Subject: New tracked robotic pool cleaner

Hello,

We supply family pools up to 8 x 4 m and at most 4 m deep. Our customers want a corded robot that scrubs the floor and walls and finds its own way, without anyone steering it. Please design a tracked cleaner for this. We expect to sell 40,000 a year.

It has to run from our poolside box, which gives 30 V DC and 100 W at most. The box comes with a 14 m floating cable, 8 mm across, with two cores of 1 mm². How the cable ends at the robot is up to you.

The storage space in our pool kits allows 410 mm length, 320 mm width and 340 mm height. Dry and without its cable the robot should weigh no more than 6.5 kg. It should travel at 9 m a minute or faster, draw at least 9 m³ of water an hour through its filter and hold at least 2 litres of leaves and sand. Owners should be able to empty it by hand, without tools and without turning the robot over.

People will lift it out one-handed while it is still full of water, and some will haul it out by the cable. Allow 130 N for either.

It works in chlorinated or salt water and dries in full sun. It must be IP68 at 4 m. Children play round these pools, so fingers must not reach anything that spins fast.

We aim for a factory cost of €120, without box and cable. That matters more to us than extra functions. Processes and suppliers are your choice.

Kind regards,
Product manager, pool equipment

The designer's answer:

Positions are in mm: x to the right, y forward, z up, from the floor under the rear axle.

**What depth, wall and hand ask for**

1. **Loads.** At 4 m the water presses with 1,000 × 9.81 × 4 = 39 kPa. The hand or the cable pulls with 130 N. To climb, the robot must weigh little under water and be pressed against the wall.

**Steering within €120**

2. **One traction motor for both tracks.** A motor for each track steers well, and two smaller motors could share the load within the box's 100 W. But a second motor, seal and gear train work against the €120. One reversible motor therefore drives both tracks, and a passive foot does the turning.

3. **A foot under the left side.** It trails in forward travel. In reverse its sole grips from a friction of about 0.3, rolls upright and raises its pivot by 4 to 5 mm. The right track then swings the robot round it: 0.173 m/s over 0.2155 m is about 46° a second. Driving forward lays the foot back.

**Filter and pump within 340 mm**

4. **Canister in front, pump behind.** A filter under the belly would mean turning the robot over. A canister above the upright pump motor would start above z 180 instead of 114, which lifts the 285 mm shoulders to about 351. Side by side, the nozzle is the highest point, at 306.

5. **The hull is the suction chamber.** Water enters a slot about 170 wide, lifts a rubber flap, passes about 500 cm² of mesh and reaches the propeller. This saves hoses. Shells, lid and chassis must then bear on each other, so their hidden seats have 0.05 gaps behind the visible 0.3 seams.

6. **Propeller.** It is 70 across with a pitch of 24. At 2,800 rpm, 46.7 × 0.024 × 0.00367 m² gives 14.8 m³/h without slip; I estimate 11 in practice. A shroud with 1.1 to 1.2 tip clearance surrounds it. Below, the shroud is a grille of 24 slots, 5.8 wide at the bore. Seven vanes stand above.

**Holding on to the wall**

7. **Jet at 45°, up and rearward.** At 11 m³/h it leaves the mouth of about 1,550 mm² at 2 m/s, so 3.06 kg/s × 2 m/s = 6 N. Some 4 N press the tracks on and 4 N push forward, which is upward on a wall.

8. **Foam high in the hull.** Two floats leave about 5 N of weight under water, by estimate, and help to right the robot.

**Keeping 4 m of water out of the motors**

9. **One sealed block, in PP-GF30 like the chassis.** Aluminium would corrode in salt water. An aluminium chassis and rear cover, at the same walls, would weigh an estimated 0.75 x 2.7/1.13 = 1.8 kg and not 0.75; the extra kilogram alone would use up the margin to 6.5 kg. The block's walls are mostly 3.5 thick, with ribs on the cover. A 2.5 O-ring sits in a groove 2 deep, under ten screws. The shafts leave through 8 x 16 x 7 seals rated at 3 bar. No motor screw passes through the wall.

**Traction in open water**

10. **Wet gears behind the right side plate.** A 15-tooth pinion drives two idlers, a 17-tooth pinion and 53 ring teeth in the front wheel. The wheel turns at 126 × 15/53 = 35.7 rpm; at the track's pitch radius of 46.3 that is 10.4 m/min.

11. **Torque.** 0.9 × 53/15 × 0.6 for wet gears, less 0.25 for track tension, leaves 1.65 N m. With 0.3 N m allowed for the brush, the tracks can pull 1.35/0.0463 = 29 N. About 9 N press them on, so under water they slip before the motor stalls. The tooth load is 0.9/0.01125 = 80 N; a bush in the chassis wall takes it off the motor shaft.

12. **Tracks, axles and brush.** Each TPU track is moulded 1 % short and stretched on, so it needs no tensioner. Cross bars in the front wheels drive notches in its rib. Hexagon bar of 316 steel joins the wheels and turns the brush without keys. The brush has a larger radius than the track's pitch line, so it runs about 12 % faster and rubs.

**Lifting, hauling and emptying**

13. **A bar across the nose** lets the robot hang nose up and drain. The hand gets about 34 mm behind it. A fork in the neck of the cable's bend relief takes the cable's pull, so the plug carries none.

14. **Lid and canister lift out together** by a folding handle. Folded, its hooks lock them in. Two latches then free the lid.

**How each family is made**

At 40,000 a year, moulds with slides pay for themselves and let one piece do several jobs.

- Chassis, motor housing, cover, carrier, retainer, propeller and cable clamp: moulded PP-GF30, for stiffness.
- Shells, lid, handle, nozzle, side plates and wheel caps: moulded ASA, for sun. Outer walls are mostly 2.5 with about 0.6° of draft.
- Canister, brush core and rear cover: moulded PP. Flow guide: moulded ABS.
- Wheels, gears and pivot pins: moulded acetal. Bushes: moulded HDPE, lubricated by the water.
- Tracks and foot: TPU. Brush and grip: TPE. Floats: closed-cell foam. All moulded.
- Flaps and screens: cut on steel-rule dies from EPDM sheet and polyester mesh.
- Axles: sawn from bar, then faced, drilled and tapped.
- Control board: FR4, etched and fitted with its components.
- Bought: both motors, seals, O-rings, steel sleeves, connectors and screws. Thirty-five of the 48 screws are the same 3.5 x 13.

**Leads.** The supply, pump and traction plugs are of three series, so none fits another's header. The supply and pump leads have loops, so they can be plugged with the cover held 90 mm off.

**Order of assembly**

1. Fit the pump motor to the cover, and the traction motor and board to the housing. Plug the leads, close the block and leak-test it.
2. Add propeller and flow guide.
3. Fit axle bushes, sleeves, drain flap and foot to the chassis, then the block and rear cover.
4. Fit brush cores, axles, brush, pinion bush, gears, wheels, tracks, caps and side plates.
5. Screw on the lower shell; plug and clamp the cable.
6. Add the upper shell with nozzle and floats, then lower in the canister.

For service, the side plates come off with two screws each, and the upper shell with four from under the lid.

**Check against the brief**

- Size: met, 370 x 290 x 306 over tracks, side plates and nozzle, against 410 x 320 x 340.
- Reach: met with the box by the middle of a long side, √(4² + 4²) + 4 = 9.7 m of the cable's 14.
- Mass: met by the model's 5.5 kg, against 6.5.
- Speed: not shown yet. By calculation it is 10.4 m/min at 30 V and the motor's rated load. The cable loses 3.15 A x 0.49 ohm = 1.5 V, which leaves about 9.7 against 9. The motor's speed tolerance can use that up: it has to be settled with the supplier, or the gearbox needs less reduction than 26:1.
- Debris: met, about 2.6 litres below the canister's rim, against 2: 1.54 x 1.41 x 1.25 dm, less 0.1 for the inlet.
- Emptying by hand: met in the layout; the force that frees the latches is to be tested.
- Flow: to be tested; 11 m³/h is an estimate, and the cable's loss takes some 0.6 off it. Below 9, propeller and pump motor must be matched anew. The propeller may need all of its motor's rated 0.18 N m.
- Supply: 72 + 22.5 = 94.5 W in running, and under 1 W for the electronics. With the traction motor at its 1.2 A limit and the pump at full speed it would be 108 W. The controller must therefore slow the pump whenever both motors together would draw over 3.2 A: 30 x 3.2 = 96 W, which then meets the 100. The flow drops for as long.
- IP68 at 4 m: to be tested on every block.
- 130 N on bar and cable: to be tested.
- Fingers: missed at the nozzle. Its open mouth, about 55 x 32, lets a child's fingers in, and past the vanes the blades turn about 75 below. It needs bars that stop a child's finger; their gaps, their depth and their hold in the mouth's edge have to be worked out. They throttle the jet, so flow and climbing must be tested with them. To be tested with a probe, above all through the nozzle.
- Climbing and coverage: to be tested. The foot can't turn the robot on a very slippery floor, and on a wall it hangs clear, so there is no steering there. Coverage of the walls thus stays open: I have to work out whether turns on the floor bring the robot to every stretch of wall, or each track needs its own motor. Turns are timed, without encoders. In reverse the jet's 4 N would also work against the tracks, which 9 N press on: below a friction of 4/9 = 0.44 they would slip, even before the foot lifts anything. On the floor the controller therefore stops the pump in reverse, and with it the flow. With track and foot 124.5 and 91 from the middle, the right track then needs a friction of 0.3 x 124.5/91 = 0.41 to lift the left one; to be tested on wet tiles. If they give less, the tracks need a TPU with more grip.
- Chlorine, salt and sun: to be tested, first on the acetal gears.
- Floats: trim them on the first samples, since a small change in plastic density uses up much of the 5 N.
- €120: not costed, so still open; parts, moulds and assembly must be priced before release. Two motors instead of three, no track tensioner, no hoses and one common screw serve it.

The model that follows doesn't have the nozzle's bars yet, and I hold back its release for them. The pump's stop in reverse and the motors' joint 3.2 A limit are programmed before the first samples run.

design.py (build123d, millimetres) builds the pieces and their assembly, and ends with product, the parts list, where each made piece names the folder of its shop programs. Its other words: bodies: what moves as one, the first standing still; joins: how the copies of a body hold; joints: a tree, each at 0 in the pose drawn; after: joints that move first; holds_by: the pair that keeps a setting, or hand, or load; lifted: off the floor for this move; stops: copies that meet at the end of a range; couples: gears, screws, belts and cables; rolls: how it runs on the floor; cables: drawn only; order: each copy with the way it comes from, and how far; show: about six seconds of the product at work; comes_out: pulls right out; slack: loose by nature, but captive; along: threaded on before the wire is fixed; limbs: a latch, tab or flap that bends as part of its piece; yearly: how many are made in a year; spec: the ratings, loads, sizes and flows of such a product; drives: what moves each axis. Part 1 of 3:

FILE: design.py
"""Corded, tracked pool cleaner with one brush, a lift-out filter canister and a sealed block for its two motors.

x points to the robot's right, y forward, z up; the origin is on the floor under the rear axle.
"""
import functools
import math

from build123d import *


# ---- Moulding
WALL = 2.5
DRAFT, LEAST = 0.011, 0.0095  # run over rise: about 0.6 degrees on walls, 0.55 on seats and bores
SHUT = 0.07  # the same, 4 degrees, at the edges of windows where one half of the mould shuts on the other
ROOT, RIB_ROOT, TIGHT_ROOT = WALL / 2, 0.8, 0.6  # radius of inside corners between walls, at the foot of ribs and bosses, and where room is short
SEAM = 0.3  # gap that shows between two shells
SEAT = 0.05  # between faces that bear on each other and shut the suction chamber
LIP_WALL, LAP = 1.15, 3  # the lower shell's lip, and how far the upper shell's tongue reaches down behind it
FAR = 400  # reach of a tool that cuts right through
PILOT, CLEAR, BOSS = 2.8, 3.9, 8  # pilot hole, clearance hole and boss for a 3.5 thread-forming screw
SMALL_PILOT, SMALL_BOSS = 2.3, 6.5  # the same for a 2.9 screw

# ---- Running gear
WHEELBASE = 260
REAR_R, FRONT_R = 51, 45  # wheels, under the track
BAND, LUG, LUG_TAPER = 3, 3, 0.36  # track: band thickness, lug height and the slope of the lugs' flanks
REAR_AXLE, FRONT_AXLE = (0, REAR_R + BAND + LUG), (WHEELBASE, FRONT_R + BAND + LUG)
TRACK_X, TRACK_W, LUGS = 124.5, 40, 40
RIB_W, RIB_H = 5, 5  # guide rib inside the track
TRACK_STRETCH, TRACK_SHORT = 0.5, 1.25  # the loop is moulded so much under the wheels' radii, with each bow so much short of its axle: 1 % short, about 40 N of tension
GROOVE = RIB_H + 0.3
NOTCHES, NOTCH_L, CROSS_BARS, PITCH_LINE = 40, 8, 14, 1.3  # the front wheel's cross bars drive the track by notches in that rib
WHEEL_X = 109.5  # inboard edge of every wheel
WEB_AT, GROOVE_AT, CAP_AT, CAP_FACE = 8, 12.2, 17.8, 35  # measured outward from that edge
HUB_HOLE = 17
GATE_POST = (14, 30, 3.4)  # under the cap, it keeps each wheel's gate off the track: radius, angle and diameter
AXLE_AF, AXLE_HALF = 9.525, 125  # 3/8 inch hexagon bar
AXLE_THREAD, AXLE_TAPPED, AXLE_DRILLED = 4, 12, 16
JOURNAL, BUSH_D, BUSH_L, BUSH_FLANGE, BUSH_KEY = 15, 19, 9, (23, 1.5), 2.5
PLATE_FACE, PLATE_SCREWS = 145, [(73, 59), (193, 59)]
PLATE_INSET = 1.5  # of the side plates' edge, inside the outline round the wheels
POST_X = 109.5  # top of the posts under the side plates

# ---- Turning foot. It trails while the robot runs forward. In reverse its sole grips and rolls it upright, which lifts the left track
# by 4.5 mm
FOOT_X, FOOT_PIVOT = -91, (128, 44)
SOLE_R, SOLE_OFFSET, SOLE_W = 28, 21, 10  # the sole's centre lies so far under the pivot; it grips from a friction of 0.29
FOOT_TRAIL = math.degrees(math.acos((FOOT_PIVOT[1] - SOLE_R) / SOLE_OFFSET))
FOOT_PAST, FOOT_FOLD = 6, 20  # it stands against its stop past centre, and folds back over an obstacle
FOOT_HUB, FOOT_PIN, FOOT_WEIGHT = (10, 12), (4, 20), (8, 10)  # diameter and length

# ---- Gear train behind the right side plate
MODULE, BACKLASH = 1.5, 0.3
TOOTH_ROOT = 0.55  # radius at the foot of every tooth
RING_TEETH, PINION_TEETH, IDLER_TEETH, MOTOR_TEETH = 53, 17, 39, 15
GEAR_X, GEAR_W = 101.5, 7
IDLER_SLEEVE, PINION_SLEEVE, SLEEVE_X = (BOSS, 10, 8), (12, 14, 15), GEAR_X - 0.3  # the gears run on stainless sleeves: bore, outside, length
RING_SPAN = MODULE * (RING_TEETH - PINION_TEETH) / 2
PINION_SPAN = MODULE * (PINION_TEETH + IDLER_TEETH) / 2
DRIVE_Z = 54
FRONT_IDLER = PLATE_SCREWS[1]
REAR_IDLER = (FRONT_IDLER[0] - MODULE * IDLER_TEETH, FRONT_IDLER[1])
MOTOR_SPAN = MODULE * (MOTOR_TEETH + IDLER_TEETH) / 2
DRIVE_AXIS = (REAR_IDLER[0] - math.sqrt(MOTOR_SPAN**2 - (REAR_IDLER[1] - DRIVE_Z) ** 2), DRIVE_Z)
PINION_BUSH = (4, 1.2, 1.5)  # carries the motor pinion in the chassis wall: length, flange, key

# ---- Brush
BRUSH_L, BRUSH_R, SLEEVE_R, CORE_R = 178, 52, 28.7, 26.5  # its blades reach 0.7 mm past the stretched tracks and run 12 % faster, so they bend and rub on the floor
BLADE_ROWS, BLADE_ROOT, BLADE_TIP, BLADE_PITCH = 16, 2.6, 1.4, 26
WIDE_GAPS, NARROW_GAPS = [2 * k * BLADE_PITCH for k in (-1, 0, 1)], [(k - 2.5) * BLADE_PITCH for k in range(6)]
CORE_FLANGE_R, CORE_END, STRETCH = 39, 95, 0.15
SLIT, SLOT_W, TAB_HALF, HEEL = 1.8, 7.8, 80, 1.3  # both edges of the mat button into one slot of the core

# ---- Chassis
SIDE_X, RING_X, BUSH_X = 100, 102.9, 106  # outer face of the side walls, of the rings beside the tracks and of the bush seats
SKID_Z, FLOOR_Z = 11.5, 14  # underside of the side walls and of the floor
HOOD_R, HOOD_SEAM_Z, HOOD_RIBS = 52.5, 60, (-82, -41, 0, 41, 82)
CHEEK_R = 42
DECK = [(0, 109.5), (10, 109.5, 5), (26, 118.5, 5), (63, 118.5, 6), (82, 103.5, 6), (184, 103.5, 14), (228, 124.5, 18), (264, 124.5, 16), (291, 111.5, 6), (312, 109.5)]
LIP = [(0, 304), (76, 299, 20), (SIDE_X + 1, 286)]  # the front hood's edge from above
TRACK_GUIDES = [(31, 58, 115.5), (232, 260, 105.5)]  # from y, to y, underside
GUIDE_X = 112
INLET_W, INLET_Y, INLET_L = 170, 178, 25
DUCT_W, DUCT_TOP = 116, 114
DRAINS = [(x, 140) for x in range(-60, 61, 20)]
DRAIN_PEGS = [(x, 154) for x in (-50, 0, 50)]
HOOD_VENTS = [(x, y) for x in (-20, 20) for y in (2.2, 259)]  # let the air out of the crowns of both hoods
BRUSH_WALL_Y = 205  # behind the brush
REAR_FEET, FRONT_FEET = (68, 6.5, 111), (84, 276, 121)  # x, y, z of the lower shell's screws

# ---- Body. Rows stand at every 50 mm from y = -45.
ROW_START, ROW_STEP, SECTIONS = -45, 50, 15
# half width and height of the seam between the shells
SEAM_ROWS = [(89, 244), (108.5, 236.5), (121.5, 228.5), (129, 219.5), (130, 211), (125.5, 203), (116, 196), (104.5, 190)]
# x and z of the roof's edge, of the shoulder's ridge and of the valley's foot; z in the middle
ROOF_ROWS = [
    (86.5, 269, 64, 279, 50, 271, 273),
    (104, 273.5, 70, 283, 57, 274.5, 277),
    (114.5, 275.5, 75, 285, 63, 275.5, 279),
    (120, 274, 79, 284, 67, 274, 278),
    (120.5, 268.5, 80.5, 280, 68.5, 270.5, 274.5),
    (118, 260.5, 79.5, 272.5, 67.5, 262.5, 265.5),
    (111.5, 249.5, 76.5, 260, 61, 246, 248),
    (101, 236, 71, 240, 48, 221, 222),
]
# x and z of the belly's crease, of the inner edge of its chamfer, and x of the wall beneath
BELLY_ROWS = [
    (86.5, 178, 70, 160, 66),
    (105, 164, 85, 147, 81),
    (116, 149, 95, 133, 92),
    (120.5, 135, 100, 121, 99),
    (120, 125, 100.5, 112, 99.5),
    (115.5, 119, 100.5, 106, 99.5),
    (108.5, 116, 99, 104, 98),
    (97, 114, 91, 103, 90),
]
NOSE = [(0, 306), (80, 301.5, 17), (106, 287, 8), (128, 254)]  # from above, at its foot
NOSE_RAKE = [(90, -1.2), (135, -0.3), (180, 1.2), (225, 8.5), (270, 31), (315, 70)]  # height, how far it has fallen back
NOSE_FOOT = 122
TAIL = [(49, -28.5, 2), (61, -36, 4), (135, 0)]  # from above, at the seam
TAIL_RAKE = [(215, -0.4), (235, 0), (255, 4), (275, 12), (295, 24)]
TAIL_UNDER = [(95, 34), (150, 22), (173, 0.7), (260, -0.3)]  # upright below the seam
WHEEL_ARCH = (243, 36, 88, 1.15)  # y, z, radius at the chassis, flare
NOSE_ARCH = [(75, NOSE_FOOT, 3), (55, 184, 6)]  # the upper shell's opening, from the front
RECESS, RECESS_Y = [(81, 90), (54.5, 176, 4)], 255.4
TAIL_RECESS_Y, TAIL_RECESS_Z = 2, 175
BROW = [(234, 0), (247, 15)]  # height and setback of the slope between the hand hole and the handle
CREASE = 2.5  # radius of the body's edges
POCKET_Y, POCKET_Z = 257, 197  # back wall of the hand hole behind the carrying bar, and the height at which it is measured
BAR_Y, BAR_Z, BAR_R = 291, 201.5, 255  # the bar's rear edge, and its radius from above
LID_Y = 42
LID_SEAM = [(LID_Y, 269.7), (110, 269, 60), (205, 254, 34), (262, 240, 6), (330, 240)]
LID_APRON = [(56, 222), (88, 258)]
APRON_LAND = [(256.5, 215), (290, 215), (288, 239.6), (258.3, 227.8)]  # from the side: takes the feather edge off the apron's flanks
WELL_X = 102
WELLS = [(WELL_X, 78, 165), (WELL_X, 226, 157)]  # x, y, z of the upper shell's screws
# the right float from above; the pair leaves about 5 N of weight under water, beside the turning foot, and rights the robot
FLOAT = [(100, 8, 6), (111.5, 55, 10), (117, 105, 10), (117.5, 160, 10), (115.5, 205, 10), (112, 238, 5), (90, 238, 4), (90, 215, 2), (94, 208, 2), (94, 100, 3), (88, 88, 3), (62, 88, 6), (62, 8, 6)]
FLOAT_Z, FLOAT_LEAD_INS = 205, (246, 226)  # its holes widen from these heights up, and clear the wells' roots
NOSE_LAP = 2.95  # the lower shell's front wall lies so deep, and its rim bears inside the nose
DOME_VENT_X = 76  # lets the air out of the tail, under the lid's edge
CABLE_D, CABLE_AT = 8, (41, 165)  # the floating cable leaves under the tail, behind the right leg
RELIEF_D, RELIEF_NECK, RELIEF_L = 16, 11, 20
CLAMP_Y, CLAMP_T, CLAMP_Z = 4.5, 3, 189.5
CLAMP_SCREWS = [(CABLE_AT[0] + sx * 8, -9) for sx in (1, -1)]

# ---- Lid, handle and nozzle
HANDLE = [(91.5, 210, 7), (98.5, 162), (98.5, 147), (109, 147), (105, 236, 8), (77, 251, 3), (61, 242.5, 2)]
HANDLE_DEPTH, HANDLE_WALL, HANDLE_SWING, HANDLE_UP = 7, 3, 103, 98
PIVOT, PIN_D, PIN_JOURNAL, PIN_X = (151, 270.5), 4, 5, 92.5
PIN_CATCH, PIN_L, PIN_BARB = 12.2, 13.8, 0.4
PIN_SOLID, PIN_SLIT, LUG_OPEN = 8.5, 1.4, 2.8  # the pin is solid so far, well into the handle; its slit's width; and how far the lid's lug is open downward
HOOK_X, HOOK_R, HOOK_TOE, TAIL_Z = (99.3, 106.3), (12, 17.5), 4, 265.5  # the handle's hooks, which lock the canister in
GRIP_HALF, GRIP_RIBS, GRIP_PEGS, GRIP_BUTTON = 40, 13, [(-27.8, 226), (27.8, 226)], 252.6
FINGER_Z = 230
NOZZLE_SEAT = 275.5
NOZZLE_FLANGE = [(36.5, 3, 12), (36.5, 87.5, 14)]
MOUTH_AT, MOUTH_TILT = (15, 277.5), 45
NOZZLE_ROWS = [(-1, 31, 37.5), (17, 32, 41.5), (35, 33, 42.5), (53, 34, 41.5)]  # depth behind the mouth, half width, height
MOUTH = [(27, 5.5, 11, 0.5), (27, 35, 17, 2.4)]
LID_NOTCH = [(46, 20), (40, 91, 16)]
BADGE, BADGE_DEPTH = [(20, 96), (13, 132, 9)], 0.6  # the seat of the maker's label
CLIPS_Y, CLIP_W, CLIP_L = (9, 83), 14, 11
VENT_D, LID_VENTS = 2, [(81, 46.5), (85, 203)]
SKIRT_VENT = (73.5, 274)  # x and z
SEAL_RIB = [(97.4, 91.8, 10), (97.4, 200), (92, 216), (92, 320)]  # under the lid; it bears on the deck round the canister's opening

# ---- Filter canister
CAN_HALF, CAN_Y, CAN_WALL = 82, (98, 249), 2  # at the rim, which stands out by one wall
CAN_MIDDLE, CAN_LEDGE = sum(CAN_Y) / 2, 5  # the lid's skirt bears on a ledge so far under the rim
CAN_BARS, BAR_W, BAR_DEPTH = ((-38, -14, 14, 38), (-40, -13, 13, 40)), 3, 4.5  # ribbed bars in the side walls and in the end walls
CAN_FORKS = ((-50, 22), (-56, -26, 26, 56))  # the lid's forks, which hold the rim in
CAN_GUIDES = (222, 26, 45)  # ramps that lead its foot home: y of those at the sides, x of those in front and behind
CAN_RIM = (260, 222)  # height at the rear and at the front
RISER_TOP, FLAP, PEG = 140, 1.5, 4
BUTTON_STEM, BUTTON_HEAD = 3.2, 8  # the flaps are buttoned over T-heads
FLAP_HOLE, CHECK_FLAP, DRAIN_FLAP = 3.6, (-60, 60, -5.5, 25, 4), (-70, 70, -24, 6, 4)  # flaps: from and to in x and y, corner radius
FLAP_PEGS = [(x, 167.5) for x in (-42, 0, 42)]
LATCH_X, LATCH_Y, LATCH_W, LATCH_ROOT = 87.5, CAN_MIDDLE, 22, 3.6  # the latches stand 9 mm off the walls, for a fingertip
LATCH_BITE, LATCH_TAIL = 1.5, 12  # about 5 N at its tail frees a latch
MESH = 0.5

# ---- Motor block
BLOCK_HALF, BLOCK_Y, BLOCK_WALL = 68, (22, 126), 3.5  # inside, at the floor
BLOCK_FLOOR, BLOCK_TOP, BLOCK_CORNER, BLOCK_ROOT = 30.5, 84, 11, 1.6
CORD, GROOVE_OUT = 2.5, 4.2  # the flange's O-ring, and how far outside the wall it runs
BLOCK_LEGS = [(sx * 52, y) for y in (28, 116) for sx in (1, -1)]
COVER_SCREWS = [(sx * x, y) for x, y in ((72, 18), (26, 12.5), (72, 130), (24, 137)) for sx in (1, -1)] + [(79, 63), (-79, 74)]
PUMP_Y, PUMP_D, PUMP_L, PUMP_FACE, PUMP_SHAFT = 50, 50, 82, 176, 34
DRIVE_D, DRIVE_L, DRIVE_FACE, DRIVE_SHAFT = 42, 96, 60.5, 34
CARRIER_T, CARRIER_EARS = 3, (-5, 26, -10)  # its ears, from the motor's face and axis: along, to each side, and the height of their underside
RETAINER_R = 35.5  # the screws that hold the pump motor up in its pocket
SHAFT_D, SHAFT_FLAT, FLAT_L, MOTOR_PILOT, MOTOR_PCD = 8, 3, 13, 12, 33
SEAL_D, SEAL_W = 16, 7  # seat to DIN 3760 for a seal 8 x 16 x 7
PROP_D, PROP_Z, PROP_H, PROP_BLADES, PROP_PITCH, PROP_SPAN = 70, 198, 20, 3, 24, 72
PROP_CAMBER, PROP_EDGE, PROP_ROOT, PROP_TIP = 1.5, 0.8, 4, 1.4  # a blade's arch, and its thickness at both edges and, in its middle, at the root and the tip
GUIDE_FEET, GUIDE_SHROUD, GUIDE_VANES, GUIDE_DRAFT, OUTLET_D = (46, 98.5), 195, 7, 0.014, 56
GUIDE_SLOTS, GUIDE_SLOT, GUIDE_PITCH, GUIDE_SLOT_Z = 6, 5.8, 8.8, 106  # a grille of four banks: slots in each, their width and pitch, and where they start
GUIDE_PILOT_Z = 176  # four fins on the cover centre it up to that height
BOARD_AT, BOARD_SIZE = (0, 46, 39.5), (100, 40, 1.6)
BOARD_HOLES = [(sx * 45, sy * 15) for sx in (1, -1) for sy in (1, -1)]
BOARD_PLUGS = [(-28, -13), (0, -13), (28, -13)]  # supply, pump, traction
# Each lead has a plug of another series, which fits only its own header: pitch, pin, hole in the board, and height of the plug's top
JST_VH, MICRO_FIT, JST_XH = PLUG_SERIES = [(3.96, 1.14, 1.7, 16.5), (3, 0.64, 1.02, 17.6), (2.5, 0.64, 1, 9.8)]
HEADER_PEGS, HEADER_PEG = [(-4.5, 1.96), (4.5, 1.96)], 1.27  # the Micro-Fit header's pegs, and their holes
BLOCK_SOCKET_AT, BLOCK_PLUG_TOP = (54, 71), 42
SACHET_AT, SACHET = (-38, 116), (40, 14, 6)


# ---- Sketch helpers
def at_x(x):
    return Plane.YZ.offset(x)


def at_y(y):
    return Plane.XZ.offset(-y)


def at_z(z):
    return Plane.XY.offset(z)


def padded(corners):
    return [(*c, 0, 0)[:4] for c in corners]


def profile(plane, corners):
    """A face through corners (u, v, blend, bow). blend: how far from the corner its rounding starts; bow: how far the side that follows bulges to its right."""
    corners = padded(corners)
    sides = []
    for (u0, v0, blend0, bow), (u1, v1, blend1, _) in zip(corners, corners[1:] + corners[:1]):
        a, b = plane.from_local_coords((u0, v0)), plane.from_local_coords((u1, v1))
        pole = (a + b) / 2 + (b - a).normalized().cross(plane.z_dir) * 2 * bow
        t0, t1 = blend0 / (b - a).length, 1 - blend1 / (b - a).length
        sides.append((a, bow, [a * (1 - s) * (1 - t) + pole * (s + t - 2 * s * t) + b * s * t for s, t in ((t0, t0), (t0, t1), (t1, t1))]))
    edges = []
    for (_, _, before), (corner, bow, poles) in zip(sides[-1:] + sides, sides):
        if (poles[0] - before[2]).length > 1e-6:
            edges.append(Edge.make_bezier(before[2], corner, poles[0]))
        edges.append(Edge.make_bezier(*poles) if bow else Edge.make_line(poles[0], poles[2]))
    face = Face(Wire(edges))
    return face if face.normal_at().dot(plane.z_dir) > 0 else -face


def mirrored(half):
    """The whole outline from its right half, which runs from the bottom to the top."""
    half = padded(half)
    left = [(-u, v, blend, half[k - 1][3] if k else 0) for k, (u, v, blend, _) in enumerate(half) if u]
    return half + left[::-1]


def inset(corners, by):
    """An anticlockwise outline moved inward."""
    corners, moved = padded(corners), []
    for before, (u, v, blend, bow), after in zip(corners[-1:] + corners, corners, corners[1:] + corners[:1]):
        a, b = math.atan2(v - before[1], u - before[0]), math.atan2(after[1] - v, after[0] - u)
        turn = math.remainder(b - a, math.tau) / 2
        reach = by / math.cos(turn)
        moved.append((u - reach * math.sin(a + turn), v + reach * math.cos(a + turn), blend and max(blend - by * math.tan(turn), 0.8), bow))
    return moved


def oblong(half, v0, v1, blend=0):
    return mirrored([(half, v0, blend), (half, v1, blend)])


def turned(corners):
    """A section (radius, height) to revolve about z."""
    return profile(Plane.XZ, corners)


def disc(plane, centre, d):
    return Face(Wire.make_circle(d / 2, Plane(plane.from_local_coords(centre), x_dir=plane.x_dir, z_dir=plane.z_dir)))


def polar(r, angle, centre=(0, 0)):
    return (centre[0] + r * math.cos(math.radians(angle)), centre[1] + r * math.sin(math.radians(angle)))


def bearing(a, b):
    return math.degrees(math.atan2(b[1] - a[1], b[0] - a[0]))


def hexagon(across_flats):
    return [polar(across_flats / math.sqrt(3), 60 * k) for k in range(6)]


def bowed(a, b, lean):
    """The bow of a side from a up to b that still leans by lean degrees at its more upright end."""
    return math.dist(a, b) / 4 * math.tan(math.atan2(abs(b[0] - a[0]), b[1] - a[1]) - math.radians(lean))


def row_at(rows, y):
    """A row of sizes at any y, on a natural cubic spline through the listed ones."""
    k = min(int((y - ROW_START) / ROW_STEP), len(rows) - 2)
    t, row = (y - ROW_START) / ROW_STEP - k, []
    for v in zip(*rows):
        m = [0.0] * len(v)
        for _ in range(30):
            for i in range(1, len(v) - 1):
                m[i] = (6 * (v[i - 1] - 2 * v[i] + v[i + 1]) - m[i - 1] - m[i + 1]) / 4
        row.append((1 - t) * v[k] + t * v[k + 1] + (((1 - t) ** 3 - (1 - t)) * m[k] + (t**3 - t) * m[k + 1]) / 6)
    return row


# ---- Tool bodies
def across(corners, half=FAR):
    """A side profile (y, z) drawn across the robot."""
    with BuildPart() as p:
        extrude(profile(at_x(0), corners), amount=half, both=True)
    return p.part


def lengthwise(corners, y0, y1):
    """A front profile (x, z) drawn along the robot."""
    with BuildPart() as p:
        extrude(profile(at_y(y0), corners), amount=y1 - y0, dir=(0, 1, 0))
    return p.part


def upright(corners, z0, z1, draft=0.0):
    """A plan drawn from z0 up or down to z1, narrowing by draft on the way."""
    with BuildPart() as p:
        if draft:
            loft([profile(at_z(z0), corners), profile(at_z(z1), inset(corners, draft * abs(z1 - z0)))], ruled=True)
        else:
            extrude(profile(at_z(min(z0, z1)), corners), amount=abs(z1 - z0), dir=(0, 0, 1))
    return p.part


def pin(centre, d, h0, h1, draft=0.0, plane=Plane.XY):
    """A round boss or core pin along the plane's normal, d across at h0 and narrowing by draft toward h1."""
    base = Plane(plane.from_local_coords((*centre[:2], h0)), x_dir=plane.x_dir, z_dir=plane.z_dir * math.copysign(1, h1 - h0))
    length = abs(h1 - h0)
    return Solid.make_cone(d / 2, d / 2 - draft * length, length, base) if draft else Solid.make_cylinder(d / 2, length, base)


def pilot(centre, h0, h1, plane=Plane.XY):
    """The cored hole for a thread-forming screw."""
    return pin(centre, PILOT, h0, h1, LEAST, plane)


def side_pin(centre, d, x0, x1, draft=0.0):
    return pin(centre, d, x0, x1, draft, Plane.YZ)


def block(x0, x1, y0, y1, z0, z1):
    return Solid.make_box(abs(x1 - x0), abs(y1 - y0), abs(z1 - z0), Plane((min(x0, x1), min(y0, y1), min(z0, z1))))


def rectangle(u0, u1, v0, v1, blend=0):
    (u0, u1), (v0, v1) = sorted((u0, u1)), sorted((v0, v1))
    return [(u1, v0, blend), (u1, v1, blend), (u0, v1, blend), (u0, v0, blend)]


def pair(shape):
    return [shape, shape.mirror(Plane.YZ)]


def lowered(shape, by):
    return shape.moved(Location((0, 0, -by)))


def off_axis(edge):
    """How far an edge's middle lies from the z axis."""
    return math.hypot((edge @ 0.5).X, (edge @ 0.5).Y)


def sharp_edges(part, inside=True):
    """The inside corners of a solid, or its outside ones."""
    seen, found = {}, ShapeList()
    for face in part.faces():
        for edge in face.edges():
            normal = face.normal_at(edge @ 0.5)
            if edge in seen and normal.get_angle(seen[edge]) > 40 and (seen[edge].cross(normal).dot(edge % 0.5) > 0) == inside:
                found.append(edge)
            seen[edge] = normal
    return found


# ---- The body's skin. Each tool takes the depth under the outer face at which it is wanted.
STATIONS = [ROW_START + k * ROW_STEP * (len(SEAM_ROWS) - 1) / (SECTIONS - 1) for k in range(SECTIONS)]


@functools.cache
def roof(depth=0):
    """Flanks, shoulders and valley above the seam."""
    sections = []
    for y in STATIONS:
        (w, seam), (edge_x, edge_z, ridge_x, ridge_z, foot_x, foot_z, middle) = row_at(SEAM_ROWS, y), row_at(ROOF_ROWS, y)
        start = (w + 0.1, seam - 7)
        half = [(w + 2, 100), (*start, 0, bowed(start, (edge_x, edge_z), 0.9)), (edge_x, edge_z, 3.5, 0.8), (ridge_x, ridge_z, 3), (foot_x, foot_z, 2, middle - foot_z)]
        sections.append(profile(at_y(y), inset(mirrored(half), depth)))
    with BuildPart() as p:
        loft(sections)
    return p.part


@functools.cache
def belly(depth=0):
    """Flanks, belly chamfer and waist below the seam."""
    sections = []
    for y in STATIONS:
        (w, seam), (crease_x, crease_z, waist_x, waist_z, foot_x) = row_at(SEAM_ROWS, y), row_at(BELLY_ROWS, y)
        end = (w + 0.1, seam + 7)
        half = [(foot_x, 85), (waist_x, waist_z, 2), (crease_x, crease_z, 3.5, bowed((crease_x, crease_z), end, 0.9)), end]
        sections.append(profile(at_y(y), inset(mirrored(half), depth)))
    with BuildPart() as p:
        loft(sections)
    return p.part


def nose_plan(depth, back):
    return [(x, y - back, blend, bow) for x, y, blend, bow in inset(mirrored([(150, -70), (150, 240)] + NOSE[:0:-1] + [(*NOSE[0], 55)]), depth)]


def tail_plan(depth, forward):
    return [(x, y + forward, blend, bow) for x, y, blend, bow in inset(mirrored([TAIL[0], (*TAIL[1], 1.5), TAIL[2], (150, 10), (150, 330)]), depth)]


@functools.cache
def nose(depth=0):
    """All that lies behind the upper shell's front face."""
    with BuildPart() as p:
        loft([profile(at_z(z), nose_plan(depth, back)) for z, back in NOSE_RAKE])
    return p.part


@functools.cache
def tail(depth=0):
    """All that lies ahead of the upper shell's rear face."""
    with BuildPart() as p:
        loft([profile(at_z(z), tail_plan(depth, forward)) for z, forward in TAIL_RAKE])
        add(block(-145, 145, 60, 320, 80, 220))
    return p.part


def under_seam(lift):
    """All that lies under the sloping seam between the shells."""
    with BuildPart() as p:
        with BuildSketch(Plane.YZ):
            with BuildLine():
                line = Spline(*[(y, row_at(SEAM_ROWS, y)[1] + lift) for y in STATIONS])
                Polyline(line @ 1, (FAR, (line @ 1).Y), (FAR, 0), (-FAR, 0), (-FAR, (line @ 0).Y), line @ 0)
            make_face()
        extrude(amount=FAR / 2, both=True)
    return p.part


def pocket(depth=0):
    """The hand hole behind the carrying bar, whose flanks rise into the shoulders."""
    flanks = []
    for z in (POCKET_Z - 25, POCKET_Z + 90):
        half = 49 + (z - POCKET_Z) * 0.37 + depth * 1.1
        flanks.append(profile(at_z(z), mirrored([(half - 6, POCKET_Y - 30), (half + 13, POCKET_Y + 63)])))
    (low, _), (high, setback) = BROW
    side = [(POCKET_Y + 0.6, 180), (330, 180), (330, 320), (POCKET_Y - setback - 1, 320), (POCKET_Y - setback, high), (POCKET_Y, low, 2)]
    with BuildPart() as bar:
        revolve(turned(inset([(BAR_R - 0.2, 160), (BAR_R + 60, 160), (BAR_R + 60, BAR_Z + 8), (BAR_R + 0.3, BAR_Z, 3.5)], depth)), Axis.Z)
    with BuildPart() as p:
        loft(flanks, ruled=True)
        add(across(inset(side, -depth)), mode=Mode.INTERSECT)
        add(bar.part.moved(Location((0, BAR_Y - BAR_R, 0))), mode=Mode.SUBTRACT)
    return p.part


@functools.cache
def hull():
    """The outside of the upper shell and the lid as one solid."""
    with BuildPart() as p:
        add(roof())
        add(pocket(), mode=Mode.SUBTRACT)
        add(nose(), mode=Mode.INTERSECT)
        fillet([e for e in p.edges(Select.NEW) if e.center().Y > 250 and e.center().Z > 101], CREASE)
        add(tail(), mode=Mode.INTERSECT)
        fillet([e for e in p.edges(Select.NEW) if e.center().Y < 0 and e.center().Z > TAIL_RAKE[0][0] + 1], CREASE)
    return p.part


def lid_space(grow, apron=True):
    """The room that the lid takes, grown all round; the nozzle's island stands in its rear edge."""
    line = [(y - grow * (k == 0), z - grow, *rest) for k, (y, z, *rest) in enumerate(LID_SEAM)]
    with BuildPart() as p:
        add(across(line + [(330, 330), (LID_Y - grow - 1, 330)], FAR / 2))
        if apron:
            add(lengthwise(inset(mirrored(LID_APRON), -grow), 238 - grow, 329))
        add(upright(inset(mirrored(LID_NOTCH), grow), 262, 340, DRAFT), mode=Mode.SUBTRACT)
    return p.part


def nozzle_seat(grow):
    return upright(inset(mirrored(NOZZLE_FLANGE), -SEAM - grow), NOZZLE_SEAT - grow, 300)


def upper_room(depth):
    """The inside of the upper shell, open below the seam."""
    with BuildPart() as p:
        add(roof(depth))
        add(tail(depth), mode=Mode.INTERSECT)
        add(pocket(depth), mode=Mode.SUBTRACT)
        add(under_seam(SEAM / 2))
        add(nose(depth), mode=Mode.INTERSECT)
        add(lid_space(SEAM + depth, apron=False), mode=Mode.SUBTRACT)
        add(nozzle_seat(depth), mode=Mode.SUBTRACT)
    return p.part


def nose_trim():
    """What is cut from under the upper shell: the arch, the foot and the edges of the nose."""
    with BuildPart() as p:
        add(lengthwise(mirrored([(190, 40), (190, 192), (113.5, 192), (103, NOSE_FOOT, 6)] + NOSE_ARCH), 250, 330))
    return p.part


def wells(depth=0):
    """Screw wells that hang from the deck under the lid."""
    return [pin((sx * x, y), 11.6 - 2 * depth, z + (WALL if depth else -1.5), 272 + depth, -DRAFT) for x, y, z in WELLS for sx in (1, -1)]


def lap_reach(low):
    """Where the shells lap: along both flanks and round the tail, from low to just over the seam."""
    with BuildPart() as p:
        add(under_seam(1))
        add(under_seam(low), mode=Mode.SUBTRACT)
        add(upright(mirrored([(150, -60), (150, 260), (80, 260), (80, 200)]), 150, 300), mode=Mode.INTERSECT)
    return p.part


def tongue():
    """Reaches down behind the lower shell's lip, lines the walls up and bears on its ledge."""
    with BuildPart() as p:
        add(lower_body(LIP_WALL + 0.1))
        add(lap_reach(-LAP), mode=Mode.INTERSECT)
    return p.part


def canister_opening():
    """In the deck, with a notch for each latch."""
    rear, front, half = CAN_Y[0] - 2.9, CAN_Y[1] + 2.6, CAN_HALF + 2.9
    notch = [(half, LATCH_Y - 19, 1), (SEAL_RIB[0][0] - 3.4, LATCH_Y - 15, 2), (SEAL_RIB[0][0] - 3.4, LATCH_Y + 15, 2), (half, LATCH_Y + 19, 1)]
    return upright(mirrored([(half, rear, 8)] + notch + [(half, front, 8)]), 225, 290)


def dome_vents():
    return pair(upright(rectangle(DOME_VENT_X - 1.2, DOME_VENT_X + 1.2, LID_Y - 5.5, LID_Y + 0.5), 265, 280, 0.75 * SHUT))


def make_upper_shell():
    with BuildPart() as inside:
        add(roof(WALL))
        add(tail(WALL), mode=Mode.INTERSECT)
    with BuildPart() as room:
        add(upper_room(WALL).cut(*wells()))
        corners = [(e, e @ 0.5) for e in sharp_edges(room.part, inside=False)]
        # under the deck and round the wells, across the step behind the lid, and inside the tail and the nose
        deck_corners = [e for e, at in corners if at.Y > LID_Y and at.Z > 230 and 80 < abs(at.X) < 125]
        step_corners = [e for e, at in corners if LID_Y - 4 < at.Y < LID_Y - 2 and 45 < abs(at.X) < 125]
        end_corners = [e for e, at in corners if (-40 < at.Y < -10 or at.Y > 290) and at.Z > 210 and abs(at.X) < 125]
        fillet(deck_corners + step_corners + end_corners, ROOT)
    with BuildPart() as p:
        add(hull())
        add(lid_space(SEAM), mode=Mode.SUBTRACT)
        add(nozzle_seat(0), mode=Mode.SUBTRACT)
        add(room.part, mode=Mode.SUBTRACT)
        add(tongue() - inside.part)
        add(nose_trim(), mode=Mode.SUBTRACT)
        # wells with a socket for the lower shell's posts
        add(wells(1.8), mode=Mode.SUBTRACT)
        add([pin((sx * x, y), d, z - 2, z + h) for x, y, z in WELLS for sx in (1, -1) for d, h in ((BOSS + 0.3, 0), (CLEAR, 5))], mode=Mode.SUBTRACT)
        # openings for the canister, the handle's hooks, the pump's jet, the air and the nozzle's clips, and the ribs that these catch under
        add(pair(block(HOOK_X[0] - 0.6, HOOK_X[1] + 0.6, PIVOT[0] + 2, PIVOT[0] + 15, 250, 270)), mode=Mode.SUBTRACT)
        add([upright(rectangle(-CLIP_W / 2 - 1, CLIP_W / 2 + 1, y + way * 1.65, y + way * 3.8), NOZZLE_SEAT - 1, NOZZLE_SEAT - CLIP_L, LEAST) for y, way in zip(CLIPS_Y, (-1, 1))])
        add([canister_opening(), pin((0, PUMP_Y), OUTLET_D, 260, 290)] + dome_vents(), mode=Mode.SUBTRACT)
        add([block(-CLIP_W / 2 - 0.3, CLIP_W / 2 + 0.3, y - 1.6, y + 1.6, 262, 290) for y in CLIPS_Y], mode=Mode.SUBTRACT)
    return p.part


def deck(lift=0):
    """All that lies under the chassis's upper edge."""
    return across([(330, -10), (330, DECK[-1][1] + lift)] + [(y, z + lift, *rest) for y, z, *rest in DECK[::-1]] + [(-60, DECK[0][1] + lift), (-60, -10)], FAR / 2)


def lower_front(depth, draft):
    """All that lies behind a face at some depth under the nose, drafted from the height of the seam."""
    with BuildPart() as p:
        loft([profile(at_z(h), nose_plan(depth + draft * (SEAM_ROWS[-1][1] - h), 1.7)) for h in (80, 260)], ruled=True)
    return p.part


def nose_rebate():
    """Takes the upper shell's nose, so that the frame of the recess lies flush with it."""
    with BuildPart() as p:
        add(block(-180, 180, 262, 328, 100, 230))
        add(lower_front(NOSE_LAP, -LEAST), mode=Mode.SUBTRACT)
        add(lengthwise(inset(mirrored([(190, 40), (190, NOSE_FOOT)] + NOSE_ARCH), SEAM), 250, 330), mode=Mode.SUBTRACT)
    return p.part


@functools.cache
def lower_body(depth=0):
    """The lower shell as one solid."""
    y, z, r, flare = WHEEL_ARCH
    with BuildPart() as ends:
        loft([profile(at_z(h + depth * 0.35), tail_plan(depth * 1.15, forward)) for h, forward in TAIL_UNDER], ruled=True)
    with BuildPart() as recess:  # under the nose, and up behind the carrying bar
        add(upright(inset(mirrored([(47.8, 250), (56.1, 302)]), -depth), 170, 215, DRAFT))
        add(pin((0, BAR_Y - BAR_R), 2 * (BAR_R + 0.4 + depth), 170, 215, DRAFT), mode=Mode.INTERSECT)
        add(lengthwise(inset(mirrored(RECESS), -depth), RECESS_Y - depth - 5, 330))
        add(across([(330, 60), (330, 260), (RECESS_Y + 3 - depth, 260), (RECESS_Y - depth, 60)]), mode=Mode.INTERSECT)
    with BuildPart() as p:
        add(belly(depth))
        add(ends.part, mode=Mode.INTERSECT)
        if not depth:  # the rear corners, above and below the belly's chamfer
            corners = [e for e in p.edges(Select.NEW) if e.center().Y < 40 and abs(e.center().X) > 75 and abs((e @ 0).Z - (e @ 1).Z) > 30]
            fillet(corners, CREASE)
        add(lower_front(NOSE_LAP + 0.9 * depth if depth else 1, DRAFT), mode=Mode.INTERSECT)
        add(pair(side_pin((y, z), 2 * (r - 12 * flare + depth * math.hypot(1, flare)), SIDE_X - 12, 140, -flare)), mode=Mode.SUBTRACT)
        add(recess.part, mode=Mode.SUBTRACT)
        add(upright(inset(mirrored([(72, -60), (51, TAIL_RECESS_Y + 1, 3)]), -depth), 80, TAIL_RECESS_Z + depth, DRAFT * 1.5), mode=Mode.SUBTRACT)
        if not depth:  # the tail panel's lower edge
            fillet([e for e in p.edges(Select.NEW) if abs(e.center().Z - TAIL_RECESS_Z) < 0.01 and e.center().Y < -25 and abs(e.center().X) < 58], CREASE)
    return p.part


def over_lower_shell():
    """All that lies above the lower shell's rim."""
    with BuildPart() as p:
        add(block(-190, 190, -90, 340, 150, 340))
        add(under_seam(-SEAM / 2), mode=Mode.SUBTRACT)
        add(under_seam(SEAM / 2 - SEAT) & upright(oblong(62, 245, 294), 150, 300), mode=Mode.SUBTRACT)  # round the hand hole the shells bear on each other
    return p.part


def tail_notch():
    return lengthwise(mirrored([(46, 104), (36, 117.5, 2)]), -10, 9)


def rear_foot_pockets():
    """The room under the floors in the rear legs."""
    x, y, z = REAR_FEET
    return pair(block(x - 22, x + 22, y - 14, y + 6, z - 12, z))


def front_foot_pockets():
    """The room under the floors in the nose's feet, out to the slanting front wall."""
    x, y, z = FRONT_FEET
    plan = lambda out: [(x + 7 + out, y - 8), (x + 7 + out, y + 12 - out * 6.5 / 14), (x - 7, y + 18.5), (x - 7, y - 8)]
    with BuildPart() as p:
        loft([profile(at_z(z - down), inset(plan(SHUT * down), -DRAFT * down)) for down in (0, 12)], ruled=True)
    return pair(p.part)


def foot_pads():
    """Those floors, through which the screws go into the chassis."""
    (rx, ry, rz), (fx, fy, fz) = REAR_FEET, FRONT_FEET
    front = upright(rectangle(fx - 22, fx + 6.5, fy - 7, fy + 25), fz - 11, fz + WALL, DRAFT)
    return pair(block(rx - 22, rx + 22, ry - 14, ry + 6, rz, rz + WALL)) + pair(front)


def bar_ribs():
    """Cross the carrying bar, and stand up into its upper half, which bears on them."""
    with BuildPart() as p:
        for x in (-30, 0, 30):
            sag = x**2 / (2 * BAR_R)
            add(upright(rectangle(x - 0.9, x + 0.9, BAR_Y - sag + 1.4, BAR_Y - sag / 3 + 8.2), RECESS[1][1] + 1, POCKET_Z, LEAST))
        add(pin((0, BAR_Y - BAR_R), 2 * (BAR_R + WALL + 0.45), SEAM_ROWS[-1][1], 200, -LEAST), mode=Mode.SUBTRACT)
    return p.part


def cable_hole():
    return pin(CABLE_AT, RELIEF_D + 0.2, -CLAMP_Y, 60, -LEAST, Plane.XZ)


def front_guides():
    """Ramps behind the nose's recess that lead the canister's foot home."""
    y, x = CAN_Y[1] - 3.2, CAN_GUIDES[1]
    ramp = across([(y, 126), (RECESS_Y - 1, 126), (RECESS_Y - 0.4, 180), (RECESS_Y - 1, 180), (y + 0.2, 133)])
    return pair(ramp & upright(rectangle(x - 1.1, x + 1.1, y - 5, RECESS_Y + 5), 125, 181, LEAST))


def make_lower_shell():
    with BuildPart() as room:
        add(lower_body(WALL))
        add(foot_pads(), mode=Mode.SUBTRACT)
        corners = [(e, e @ 0.5) for e in sharp_edges(room.part, inside=False)]
        # behind the tail panel, down the rear legs, and behind the frame of the nose's recess
        tail_corners = [e for e, at in corners if at.Y < -24 and abs(at.Z - TAIL_RECESS_Z - WALL) < 0.01]
        leg_corners = [e for e, at in corners if at.Y < 6 and 80 < abs(at.X) < 83 and 114 < at.Z < 151]
        nose_corners = [e for e, at in corners if at.Y > 293 and abs(at.X) < 74 and 124 < at.Z < 179 and e.length > 20]
        fillet(tail_corners + leg_corners + nose_corners, ROOT)
        add([pin((sx * x, y), BOSS, z, 100, -DRAFT) for x, y, z in WELLS for sx in (1, -1)], mode=Mode.SUBTRACT)
    with BuildPart() as p:
        add(lower_body())
        add(room.part, mode=Mode.SUBTRACT)
        add(over_lower_shell(), mode=Mode.SUBTRACT)
        add(lower_body(LIP_WALL) & lap_reach(-LAP - SEAT), mode=Mode.SUBTRACT)
        add(nose_rebate(), mode=Mode.SUBTRACT)
        add(bar_ribs())
        add(front_guides())
        add(deck(SEAT), mode=Mode.SUBTRACT)
        add([tail_notch(), upright(oblong(45.3, NICHE_Y - 2, NICHE_Y + 3), 105, 121, -LEAST)] + front_foot_pockets(), mode=Mode.SUBTRACT)
        add([pilot((sx * x, y), z, z - cored) for (x, y, z), cored in zip(WELLS, (30, 28)) for sx in (1, -1)], mode=Mode.SUBTRACT)
        add([pin((sx * x, y), CLEAR, z - 1, z + 4) for x, y, z in (REAR_FEET, FRONT_FEET) for sx in (1, -1)], mode=Mode.SUBTRACT)
        # the floating cable's hole, and the bosses for its clamp
        add([pin(at, BOSS, TAIL_RECESS_Z + 1, CLAMP_Z, DRAFT) for at in CLAMP_SCREWS])
        add([cable_hole()] + [pilot(at, CLAMP_Z, TAIL_RECESS_Z + 2) for at in CLAMP_SCREWS], mode=Mode.SUBTRACT)
    return p.part


def make_cable_clamp():
    """A fork that stands in the neck of the cable's bend relief and spreads the pull over the wall."""
    (x, z), r, half = CABLE_AT, RELIEF_NECK / 2, 13
    with BuildPart() as p:
        add(upright(rectangle(x - half, x + half, CLAMP_SCREWS[0][1] - 5.5, CLAMP_Y + CLAMP_T, 1), CLAMP_Z, CLAMP_Z + WALL, DRAFT))
        add(upright(rectangle(x - half, x + half, CLAMP_Y, CLAMP_Y + CLAMP_T, 1), CLAMP_Z, z - 11, LEAST))
        with BuildSketch(Plane.XZ):
            add([disc(Plane.XY, CABLE_AT, 2 * r), profile(Plane.XY, [(x + r, z), (x - r, z), (x - r - 0.2, z - 8), (x - r - 2.5, z - 12), (x + r + 2.5, z - 12), (x + r + 0.2, z - 8)])])
        extrude(amount=20, both=True, mode=Mode.SUBTRACT)
        add([pin(at, CLEAR, CLAMP_Z - 1, CLAMP_Z + 4) for at in CLAMP_SCREWS], mode=Mode.SUBTRACT)
    return p.part


def handle_plan(grow=0, swing=False):
    """swing: with room for its front edge and its tails as it is raised."""
    return inset(mirrored([(x, y + swing * (0.8 * (y > 230) - 1.8 * (y < PIVOT[0])), *rest) for x, y, *rest in HANDLE]), -grow)


def handle_recess(depth=0):
    with BuildPart() as p:
        add(upright(handle_plan(0.3 + depth, swing=True), 232 - depth, 290, -LEAST))
        add(lowered(roof(), HANDLE_DEPTH + depth), mode=Mode.SUBTRACT)
        if not depth:
            fillet(p.edges(Select.NEW), TIGHT_ROOT)
        rows = ((FINGER_Z - depth, GRIP_HALF - 2, 219), (FINGER_Z + 6 - depth / 2, GRIP_HALF + 1.7, 215.8), (300, GRIP_HALF + 4.6, 213))
        loft([profile(at_z(z), inset(oblong(half, back, 300, 6), -depth)) for z, half, back in rows], ruled=True)
        if not depth:
            fillet(p.edges().group_by(Axis.Z)[0], ROOT)
    return p.part


def lid_room(depth):
    with BuildPart() as p:
        add(roof(depth))
        add(nose(depth), mode=Mode.INTERSECT)
        add(pocket(depth), mode=Mode.SUBTRACT)
        add(handle_recess(depth), mode=Mode.SUBTRACT)
    return p.part


RIM_SLOPE = (CAN_RIM[1] - CAN_RIM[0]) / (CAN_Y[1] - CAN_Y[0])


def rim_z(y):
    return CAN_RIM[0] + RIM_SLOPE * (y - CAN_Y[0])


def under_rim(lift=0):
    """All that lies under the canister's sloping rim."""
    return across([(300, 0), (300, rim_z(300) + lift), (0, rim_z(0) + lift), (0, 0)], FAR / 2)


def canister_plan(depth=0):
    return inset(oblong(CAN_HALF, *CAN_Y, 10), depth)


def latch_z():
    """Height of the ledge under the canister's two barbs."""
    return rim_z(LATCH_Y) - 10


def pivot_slots(way):
    """The slots for the handle's pins that are open upward (1) or downward (-1); the two kinds meet on a leaning face."""
    (y, z), r, x = PIVOT, PIN_JOURNAL / 2 + 0.1, PIN_X + LUG_OPEN
    meet = [(x - 2 * r * SHUT - 12 * LEAST, z + r + 12), (x - 2 * r * SHUT, z + r), (x, z - r), (x + 12 * LEAST, z - r - 12)]
    with BuildPart() as p:
        with BuildSketch(at_x(PIN_X - 1)):
            add([disc(Plane.XY, PIVOT, 2 * r), profile(Plane.XY, [(y + r, z), (y + r + 0.3, z + way * 12), (y - r - 0.3, z + way * 12), (y - r, z)])])
        extrude(amount=HANDLE[2][0] - PIN_X + 1.5)
        add(lengthwise(meet + [(x + way * 9, z - r - 12), (x + way * 9, z + r + 12)], y - 9, y + 9), mode=Mode.INTERSECT)
    return pair(p.part)


def lid_seat():
    """The sealing rib's foot, and the inner half of the lid's front edge, come down on to the upper shell."""
    with BuildPart() as p:
        add(upright(inset(mirrored(SEAL_RIB), -1), 200, 300))
        add(lid_space(SEAM - SEAT), mode=Mode.INTERSECT)
        add(nose(LIP_WALL), mode=Mode.INTERSECT)
        add(pocket(LIP_WALL) & block(2 - LID_APRON[0][0], LID_APRON[0][0] - 2, 240, 330, 200, 300), mode=Mode.SUBTRACT)
    return p.part


def lid_reach():
    """The lid's room, and that of what hangs from it into the canister."""
    with BuildPart() as p:
        add(lid_space(0))
        add(block(-CAN_HALF - 2.8, CAN_HALF + 2.8, CAN_Y[0] - 2.8, CAN_Y[1] + 2.5, 205, 300))
        add(block(-SEAL_RIB[0][0] + 3.5, SEAL_RIB[0][0] - 3.5, LATCH_Y - 14, LATCH_Y + 14, 205, 300))
        add(lid_seat())
        add(across(APRON_LAND, LID_APRON[1][0] - 10) - lengthwise(mirrored([(x - 2, z) for x, z in LID_APRON]), 250, 300), mode=Mode.SUBTRACT)
    return p.part


def latch_windows(reach):
    return pair(block(LATCH_X - 0.5, reach, LATCH_Y - 6.3, LATCH_Y + 6.3, latch_z() - 0.3, latch_z() + 5))

def latch():
    """The right spring latch. Its tail is bevelled, so that a fingertip pushed up behind it wedges it open."""
    tip = latch_z() - LATCH_TAIL
    inner, outer = LATCH_X + LEAST * (290 - tip), LATCH_X + LATCH_ROOT - LEAST * (290 - tip)
    blade = [(LATCH_X, 290), (inner, tip + 2), (inner + 1, tip), (outer - 0.4, tip), (outer, tip + 1), (LATCH_X + LATCH_ROOT, 290)]
    return lengthwise(blade, LATCH_Y - LATCH_W, LATCH_Y + LATCH_W) & upright(rectangle(70, 110, LATCH_Y - LATCH_W / 2, LATCH_Y + LATCH_W / 2), 290, 200, LEAST)


def rim_forks():
    """Ribs on the skirt whose teeth hold the canister's rim in against a clogged mesh."""
    sides, ends = CAN_FORKS
    places = [(sx * CAN_HALF, CAN_MIDDLE + along, 90 - 90 * sx) for along in sides for sx in (1, -1)] + [(x, y, turn) for x in ends for y, turn in zip(CAN_Y, (270, 90))]
    forks = []
    for x, y, turn in places:
        z = rim_z(y)
        side = [(-3.5, z + 0.9), (-0.15, z + 0.8), (0, z - 3), (0.8, z - 4.5), (1.5, z - 4.5), (1.9, z - 3), (2.6, 290), (-3.5, 290)]
        forks.append(Location((x, y, 0), (0, 0, turn)) * (lengthwise(side, -3, 3) & upright(rectangle(-9, 9, -1, 1), z - 5, 291, -LEAST)))
    return forks


def skirt_vents():
    """Let the air out of the canister's top, through the skirt and the sealing rib."""
    return pair(pin(SKIRT_VENT, VENT_D, -CAN_Y[0] - 10, 50, plane=Plane.XZ))


def make_lid():
    y, z = PIVOT
    inner, outer = HANDLE[2][0] - 0.5, HANDLE[3][0] + 0.2
    with BuildPart() as rib:  # the sealing rib
        add(upright(inset(mirrored(SEAL_RIB), -0.1), 290, 230, LEAST))
        add(upright(inset(mirrored(SEAL_RIB), 2.5), 290, 229, -LEAST), mode=Mode.SUBTRACT)
    with BuildPart() as skirt:  # seats in the canister's rim
        add(upright(canister_plan(CAN_WALL + 0.3), 290, 210, LEAST))
        add(upright(canister_plan(CAN_WALL + 3.2), 290, 210, -LEAST), mode=Mode.SUBTRACT)
        add(under_rim(-CAN_LEDGE), mode=Mode.SUBTRACT)
    with BuildPart() as room:
        add(lid_room(WALL) - skirt.part - rib.part)
        corners = [e for e in sharp_edges(room.part, inside=False) if e.length > 28 and (e @ 0.5).Y > LID_Y and (e @ 0.5).Z > LID_APRON[0][1]]
        fillet([e for e in corners if not 210 < (e @ 0.5).Y < 215], RIB_ROOT)
        # the skirt's forks, two spring latches and two pivot lugs hang in this room
        add(rim_forks() + [blade - window for blade, window in zip(pair(latch()), latch_windows(LATCH_X + 5))], mode=Mode.SUBTRACT)
        add(pair(upright(rectangle(PIN_X - 0.2, inner - 1.5, y - 5.5, y + 5.5), 290, z - 5.5, LEAST)), mode=Mode.SUBTRACT)
    with BuildPart() as collar:
        add(upright(inset(mirrored(LID_NOTCH), -3.4), 277, 280.6, 0.15))
        add(block(-FAR, FAR, 0, 66, 0, FAR), mode=Mode.SUBTRACT)
        add(upright(inset(mirrored(LID_NOTCH), -0.3), 262, 340, -DRAFT), mode=Mode.SUBTRACT)
    with BuildPart() as p:
        add(hull())
        add(lid_reach(), mode=Mode.INTERSECT)
        add(handle_recess(), mode=Mode.SUBTRACT)
        add(room.part, mode=Mode.SUBTRACT)
        add(collar.part)
        add(upright(mirrored(BADGE), 270, 290) - lowered(roof(), BADGE_DEPTH), mode=Mode.SUBTRACT)
        # each pivot bore is formed half from above and half from below; a nick marks the handle's edge
        cuts = pair(block(inner, outer, HANDLE[2][1] - 2.3, y + 6, 255, 290)) + pivot_slots(1) + pivot_slots(-1)
        cuts += pair(upright(handle_plan(0.3), 255, 290) & block(inner - 1, outer, y + 5.5, y + HOOK_R[1] + 1, 255, 290))  # the hooks swing through here
        add(cuts + [upright(oblong(7.5, 206.5, 212), 263.6, 270)], mode=Mode.SUBTRACT)
        add(skirt_vents() + [pin((sx * x, y), VENT_D, 264, 290) for x, y in LID_VENTS for sx in (1, -1)], mode=Mode.SUBTRACT)  # the air leaves as it sinks
    return p.part


def handle_room(depth):
    with BuildPart() as p:
        add(upright(handle_plan(-depth), 235, 290, DRAFT))
        add(pair(upright(rectangle(90, 120, 140, PIVOT[0] + HOOK_R[1] + 2.5), 290, 230, DRAFT)), mode=Mode.SUBTRACT)
        add(upright(oblong(GRIP_HALF + 1.8, 229, 260), 235, 290, SHUT))
        add(lowered(roof(), depth), mode=Mode.INTERSECT)
    return p.part


def oval(plane, wide, high):
    return Face(Wire.make_ellipse(wide / 2, high / 2, plane))


def pivot_bores():
    """Each widens behind a step, where the pin's barbs spring out."""
    step = PIN_X + PIN_CATCH
    with BuildPart() as p:
        add(side_pin(PIVOT, PIN_D + 0.05, HANDLE[2][0] - 0.2, step, -LEAST))
        loft([oval(Plane((x, *PIVOT), x_dir=(0, 1, 0), z_dir=(1, 0, 0)), PIN_D + 1.2 + grow, PIN_D + 0.2 + grow) for x, grow in ((step, 0), (150, 2 * LEAST * (150 - step)))], ruled=True)
    return pair(p.part)


def make_pivot_pin():
    """Pushed in by hand: it turns in the lid's lug, its solid shank carries the canister, and its split tip snaps into the handle.."""
    journal, r, shoulder, catch = PIN_JOURNAL / 2, PIN_D / 2, HANDLE[2][0] - PIN_X - 0.1, PIN_CATCH + 0.1
    with BuildPart() as p:
        revolve(turned([(0, -1.55), (3.5, -1.45), (3.5, -0.15), (journal, -0.1), (journal, shoulder - 0.3), (r, shoulder), (r, catch), (0, catch)]), Axis.Z)
        loft([oval(at_z(catch), PIN_D + 2 * PIN_BARB, PIN_D - 0.1), oval(at_z(PIN_L), PIN_D - 0.6, PIN_D - 1)], ruled=True)
        for way in (1, -1):
            loft([profile(at_y(way * v), rectangle(-PIN_SLIT / 2 - v * DRAFT, PIN_SLIT / 2 + v * DRAFT, PIN_SOLID - v * DRAFT, PIN_L + 1)) for v in (0, 4)], ruled=True, mode=Mode.SUBTRACT)
    return p.part


def hook_throats():
    """The room between each hook's toe and the handle's tail, with a ramp that draws the toe under the deck."""
    (y, z), start = PIVOT, HANDLE[2][0] - 0.5
    ramp = [(y - HOOK_TOE - 1, z - HOOK_R[0] - 1.2), (y - 1, z - HOOK_R[0] + 0.3), (y - HOOK_TOE - 1, z - HOOK_R[0] + 3)]
    with BuildPart() as p:
        add(side_pin(PIVOT, 2 * HOOK_R[0], start, 150, -LEAST))
        loft([profile(at_x(x), inset(ramp, LEAST * (start - x))) for x in (start, 150)], ruled=True)
        add(lengthwise([(90, 240), (160, 240), (160, TAIL_Z + 0.7), (90, TAIL_Z)], y - 20, y + 20), mode=Mode.INTERSECT)
    return pair(p.part)


def tail_slots():
    """Core out the handle's tails along their neutral line."""
    y, z = PIVOT
    slot = [(y + 4.5, z - 2.8, 1), (y + 15, z - 3.4, 1), (y + 15, z - 0.7, 1), (y + 4.5, z + 0.9, 1)]
    with BuildPart() as p:
        loft([profile(at_x(x), inset(slot, LEAST * (HOOK_X[0] - x))) for x in (HOOK_X[0] + 1, 150)], ruled=True)
    return pair(p.part)


def handle_tails():
    return pair(block(90, 120, 140, PIVOT[0] + HOOK_R[1] - 1, TAIL_Z - 0.3, 290))


def make_handle():
    y, z = PIVOT
    with BuildPart() as hook:
        add(side_pin(PIVOT, 2 * HOOK_R[1], 90, 120))
        add(upright(rectangle(*HOOK_X, y - HOOK_TOE, y + 20), z - 2.5, z - 20, LEAST), mode=Mode.INTERSECT)
    with BuildPart() as p:
        add(upright(handle_plan(0.1), 235, 290, LEAST))
        add(lowered(roof(), -0.4), mode=Mode.INTERSECT)
        add(lowered(roof(), HANDLE_DEPTH - 0.1).cut(*handle_tails()), mode=Mode.SUBTRACT)
        add(handle_room(HANDLE_WALL - 0.4), mode=Mode.SUBTRACT)
        add(across([(y - 7, z + 0.6), (y + 1.6, z + 9), (y - 7, z + 9)]), mode=Mode.SUBTRACT)
        add(pair(hook.part))
        add(hook_throats() + tail_slots() + pivot_bores(), mode=Mode.SUBTRACT)
        # headed pegs for the grip
        add([pin(at, PEG, 260, GRIP_BUTTON - 0.1, LEAST) & lowered(roof(), 1) for at in GRIP_PEGS])
        add([pin(at, PEG + 0.3, GRIP_BUTTON, GRIP_BUTTON - 1.5, 0.4) for at in GRIP_PEGS])
    return p.part


def make_grip():
    """The ribbed finger grip under the handle's front bar."""
    pitch = 2 * (GRIP_HALF - 3) / (GRIP_RIBS - 1)
    rib = across([(220, 265), (220.5, 252, 2), (242, 242.5, 4), (242.6, 265)], 2) & lengthwise(mirrored([(0.9, 240), (1.2, 266)]), 210, 250)
    with BuildPart() as comb:
        add(upright(oblong(GRIP_HALF, 219, 239, 2), 230, 270))
        add(lowered(roof(), 5.4), mode=Mode.SUBTRACT)
        # two soft nubs squeeze into the lid's finger pocket and keep the handle folded
        nub = lengthwise([(36.5, 244), (41.4, 244), (42.85, 249), (43, 262), (36.2, 262)], 220, 240) & upright(rectangle(30, 50, 224, 229), 262, 243, DRAFT)
        add(pair(nub))
        add([rib.moved(Location(((k - (GRIP_RIBS - 1) / 2) * pitch, 0, 0))) for k in range(GRIP_RIBS)])
    with BuildPart() as p:
        add(comb.part)
        add(lowered(roof(), HANDLE_WALL - 0.3), mode=Mode.INTERSECT)
        add([pin(at, PEG - 0.4, 230, 270) for at in GRIP_PEGS], mode=Mode.SUBTRACT)
    return p.part


MOUTH_PLANE = Plane((0, *MOUTH_AT), x_dir=(1, 0, 0), z_dir=(0, -math.sin(math.radians(MOUTH_TILT)), math.cos(math.radians(MOUTH_TILT))))


def nozzle_hood(depth=0):
    with BuildPart() as p:
        loft([profile(MOUTH_PLANE.offset(-s), inset(mirrored([(half + 3.5, -25), (half - 1, top, 20, 3)]), depth)) for s, half, top in NOZZLE_ROWS])
    return p.part


def nozzle_clips():
    """Two barbed legs that snap through the upper shell."""
    z, catch, clips = NOZZLE_SEAT, NOZZLE_SEAT - CLIP_L - 0.1, []
    for y, way in zip(CLIPS_Y, (-1, 1)):
        leg = [(-0.1, z + 1), (0.1, catch - 4), (1.1, catch - 4), (2.55, catch - 0.8), (2.55, catch), (1.45, catch), (1.45, z + 1)]
        clips.append(across([(y + way * u, v) for u, v in leg]) & upright(oblong(CLIP_W / 2, y - 4, y + 4), z + 1, catch - 5, LEAST))
    return clips


def make_nozzle():
    with BuildPart() as room:
        add(nozzle_hood(2.3))
        split(bisect_by=MOUTH_PLANE.offset(-2.3), keep=Keep.BOTTOM)
    with BuildPart() as p:
        add(nozzle_hood())
        split(bisect_by=MOUTH_PLANE, keep=Keep.BOTTOM)
        split(bisect_by=at_z(NOZZLE_SEAT + 1), keep=Keep.TOP)
        add(upright(mirrored(NOZZLE_FLANGE), NOZZLE_SEAT, NOZZLE_SEAT + WALL, 0.1))
        add(room.part, mode=Mode.SUBTRACT)
        extrude(profile(MOUTH_PLANE.offset(1), mirrored(MOUTH)), amount=4, dir=-MOUTH_PLANE.z_dir, mode=Mode.SUBTRACT)
        add(nozzle_clips())
    return p.part


def make_right_float():
    """Closed-cell buoyancy block, pushed on to two screw wells. It bears under the deck, where its pocket shuts the hook's slot."""
    y, z = PIVOT
    with BuildPart() as p:
        add(upright(FLOAT, FLOAT_Z, LID_SEAM[0][1] - WALL - SEAM + 0.1, DRAFT))
        add(across([(y, z - WALL - SEAM + 0.15, *rest) for y, z, *rest in LID_SEAM] + [(330, 330), (LID_Y, 330)]), mode=Mode.SUBTRACT)
        add([pin((x, y), 11.2, FLOAT_Z - 1, 280, -DRAFT) for x, y, z in WELLS], mode=Mode.SUBTRACT)
        add([pin((x, y), 11.2, z, 280, -0.1) for (x, y, _), z in zip(WELLS, FLOAT_LEAD_INS)], mode=Mode.SUBTRACT)
        add(upright(rectangle(HOOK_X[0] - 1, HOOK_X[1] + 1, y - 8, y + HOOK_R[1] + 1, 2), z - HOOK_R[1] - 1.5, 280, -DRAFT), mode=Mode.SUBTRACT)
    return p.part


def make_left_float():
    with BuildPart() as p:
        add(mirror(make_right_float(), Plane.YZ, mode=Mode.PRIVATE))
    return p.part


# ---- Chassis
def wheel_pinion_axis():
    """Where the long pinion meshes both with the front idler and with the ring teeth in the front wheel."""
    span = math.dist(FRONT_AXLE, FRONT_IDLER)
    turn = math.degrees(math.acos((span**2 + RING_SPAN**2 - PINION_SPAN**2) / (2 * span * RING_SPAN)))
    return polar(RING_SPAN, bearing(FRONT_AXLE, FRONT_IDLER) + turn, FRONT_AXLE)


WHEEL_PINION = wheel_pinion_axis()
GEAR_STUDS = [(REAR_IDLER, IDLER_SLEEVE), (FRONT_IDLER, IDLER_SLEEVE), (WHEEL_PINION, PINION_SLEEVE)]
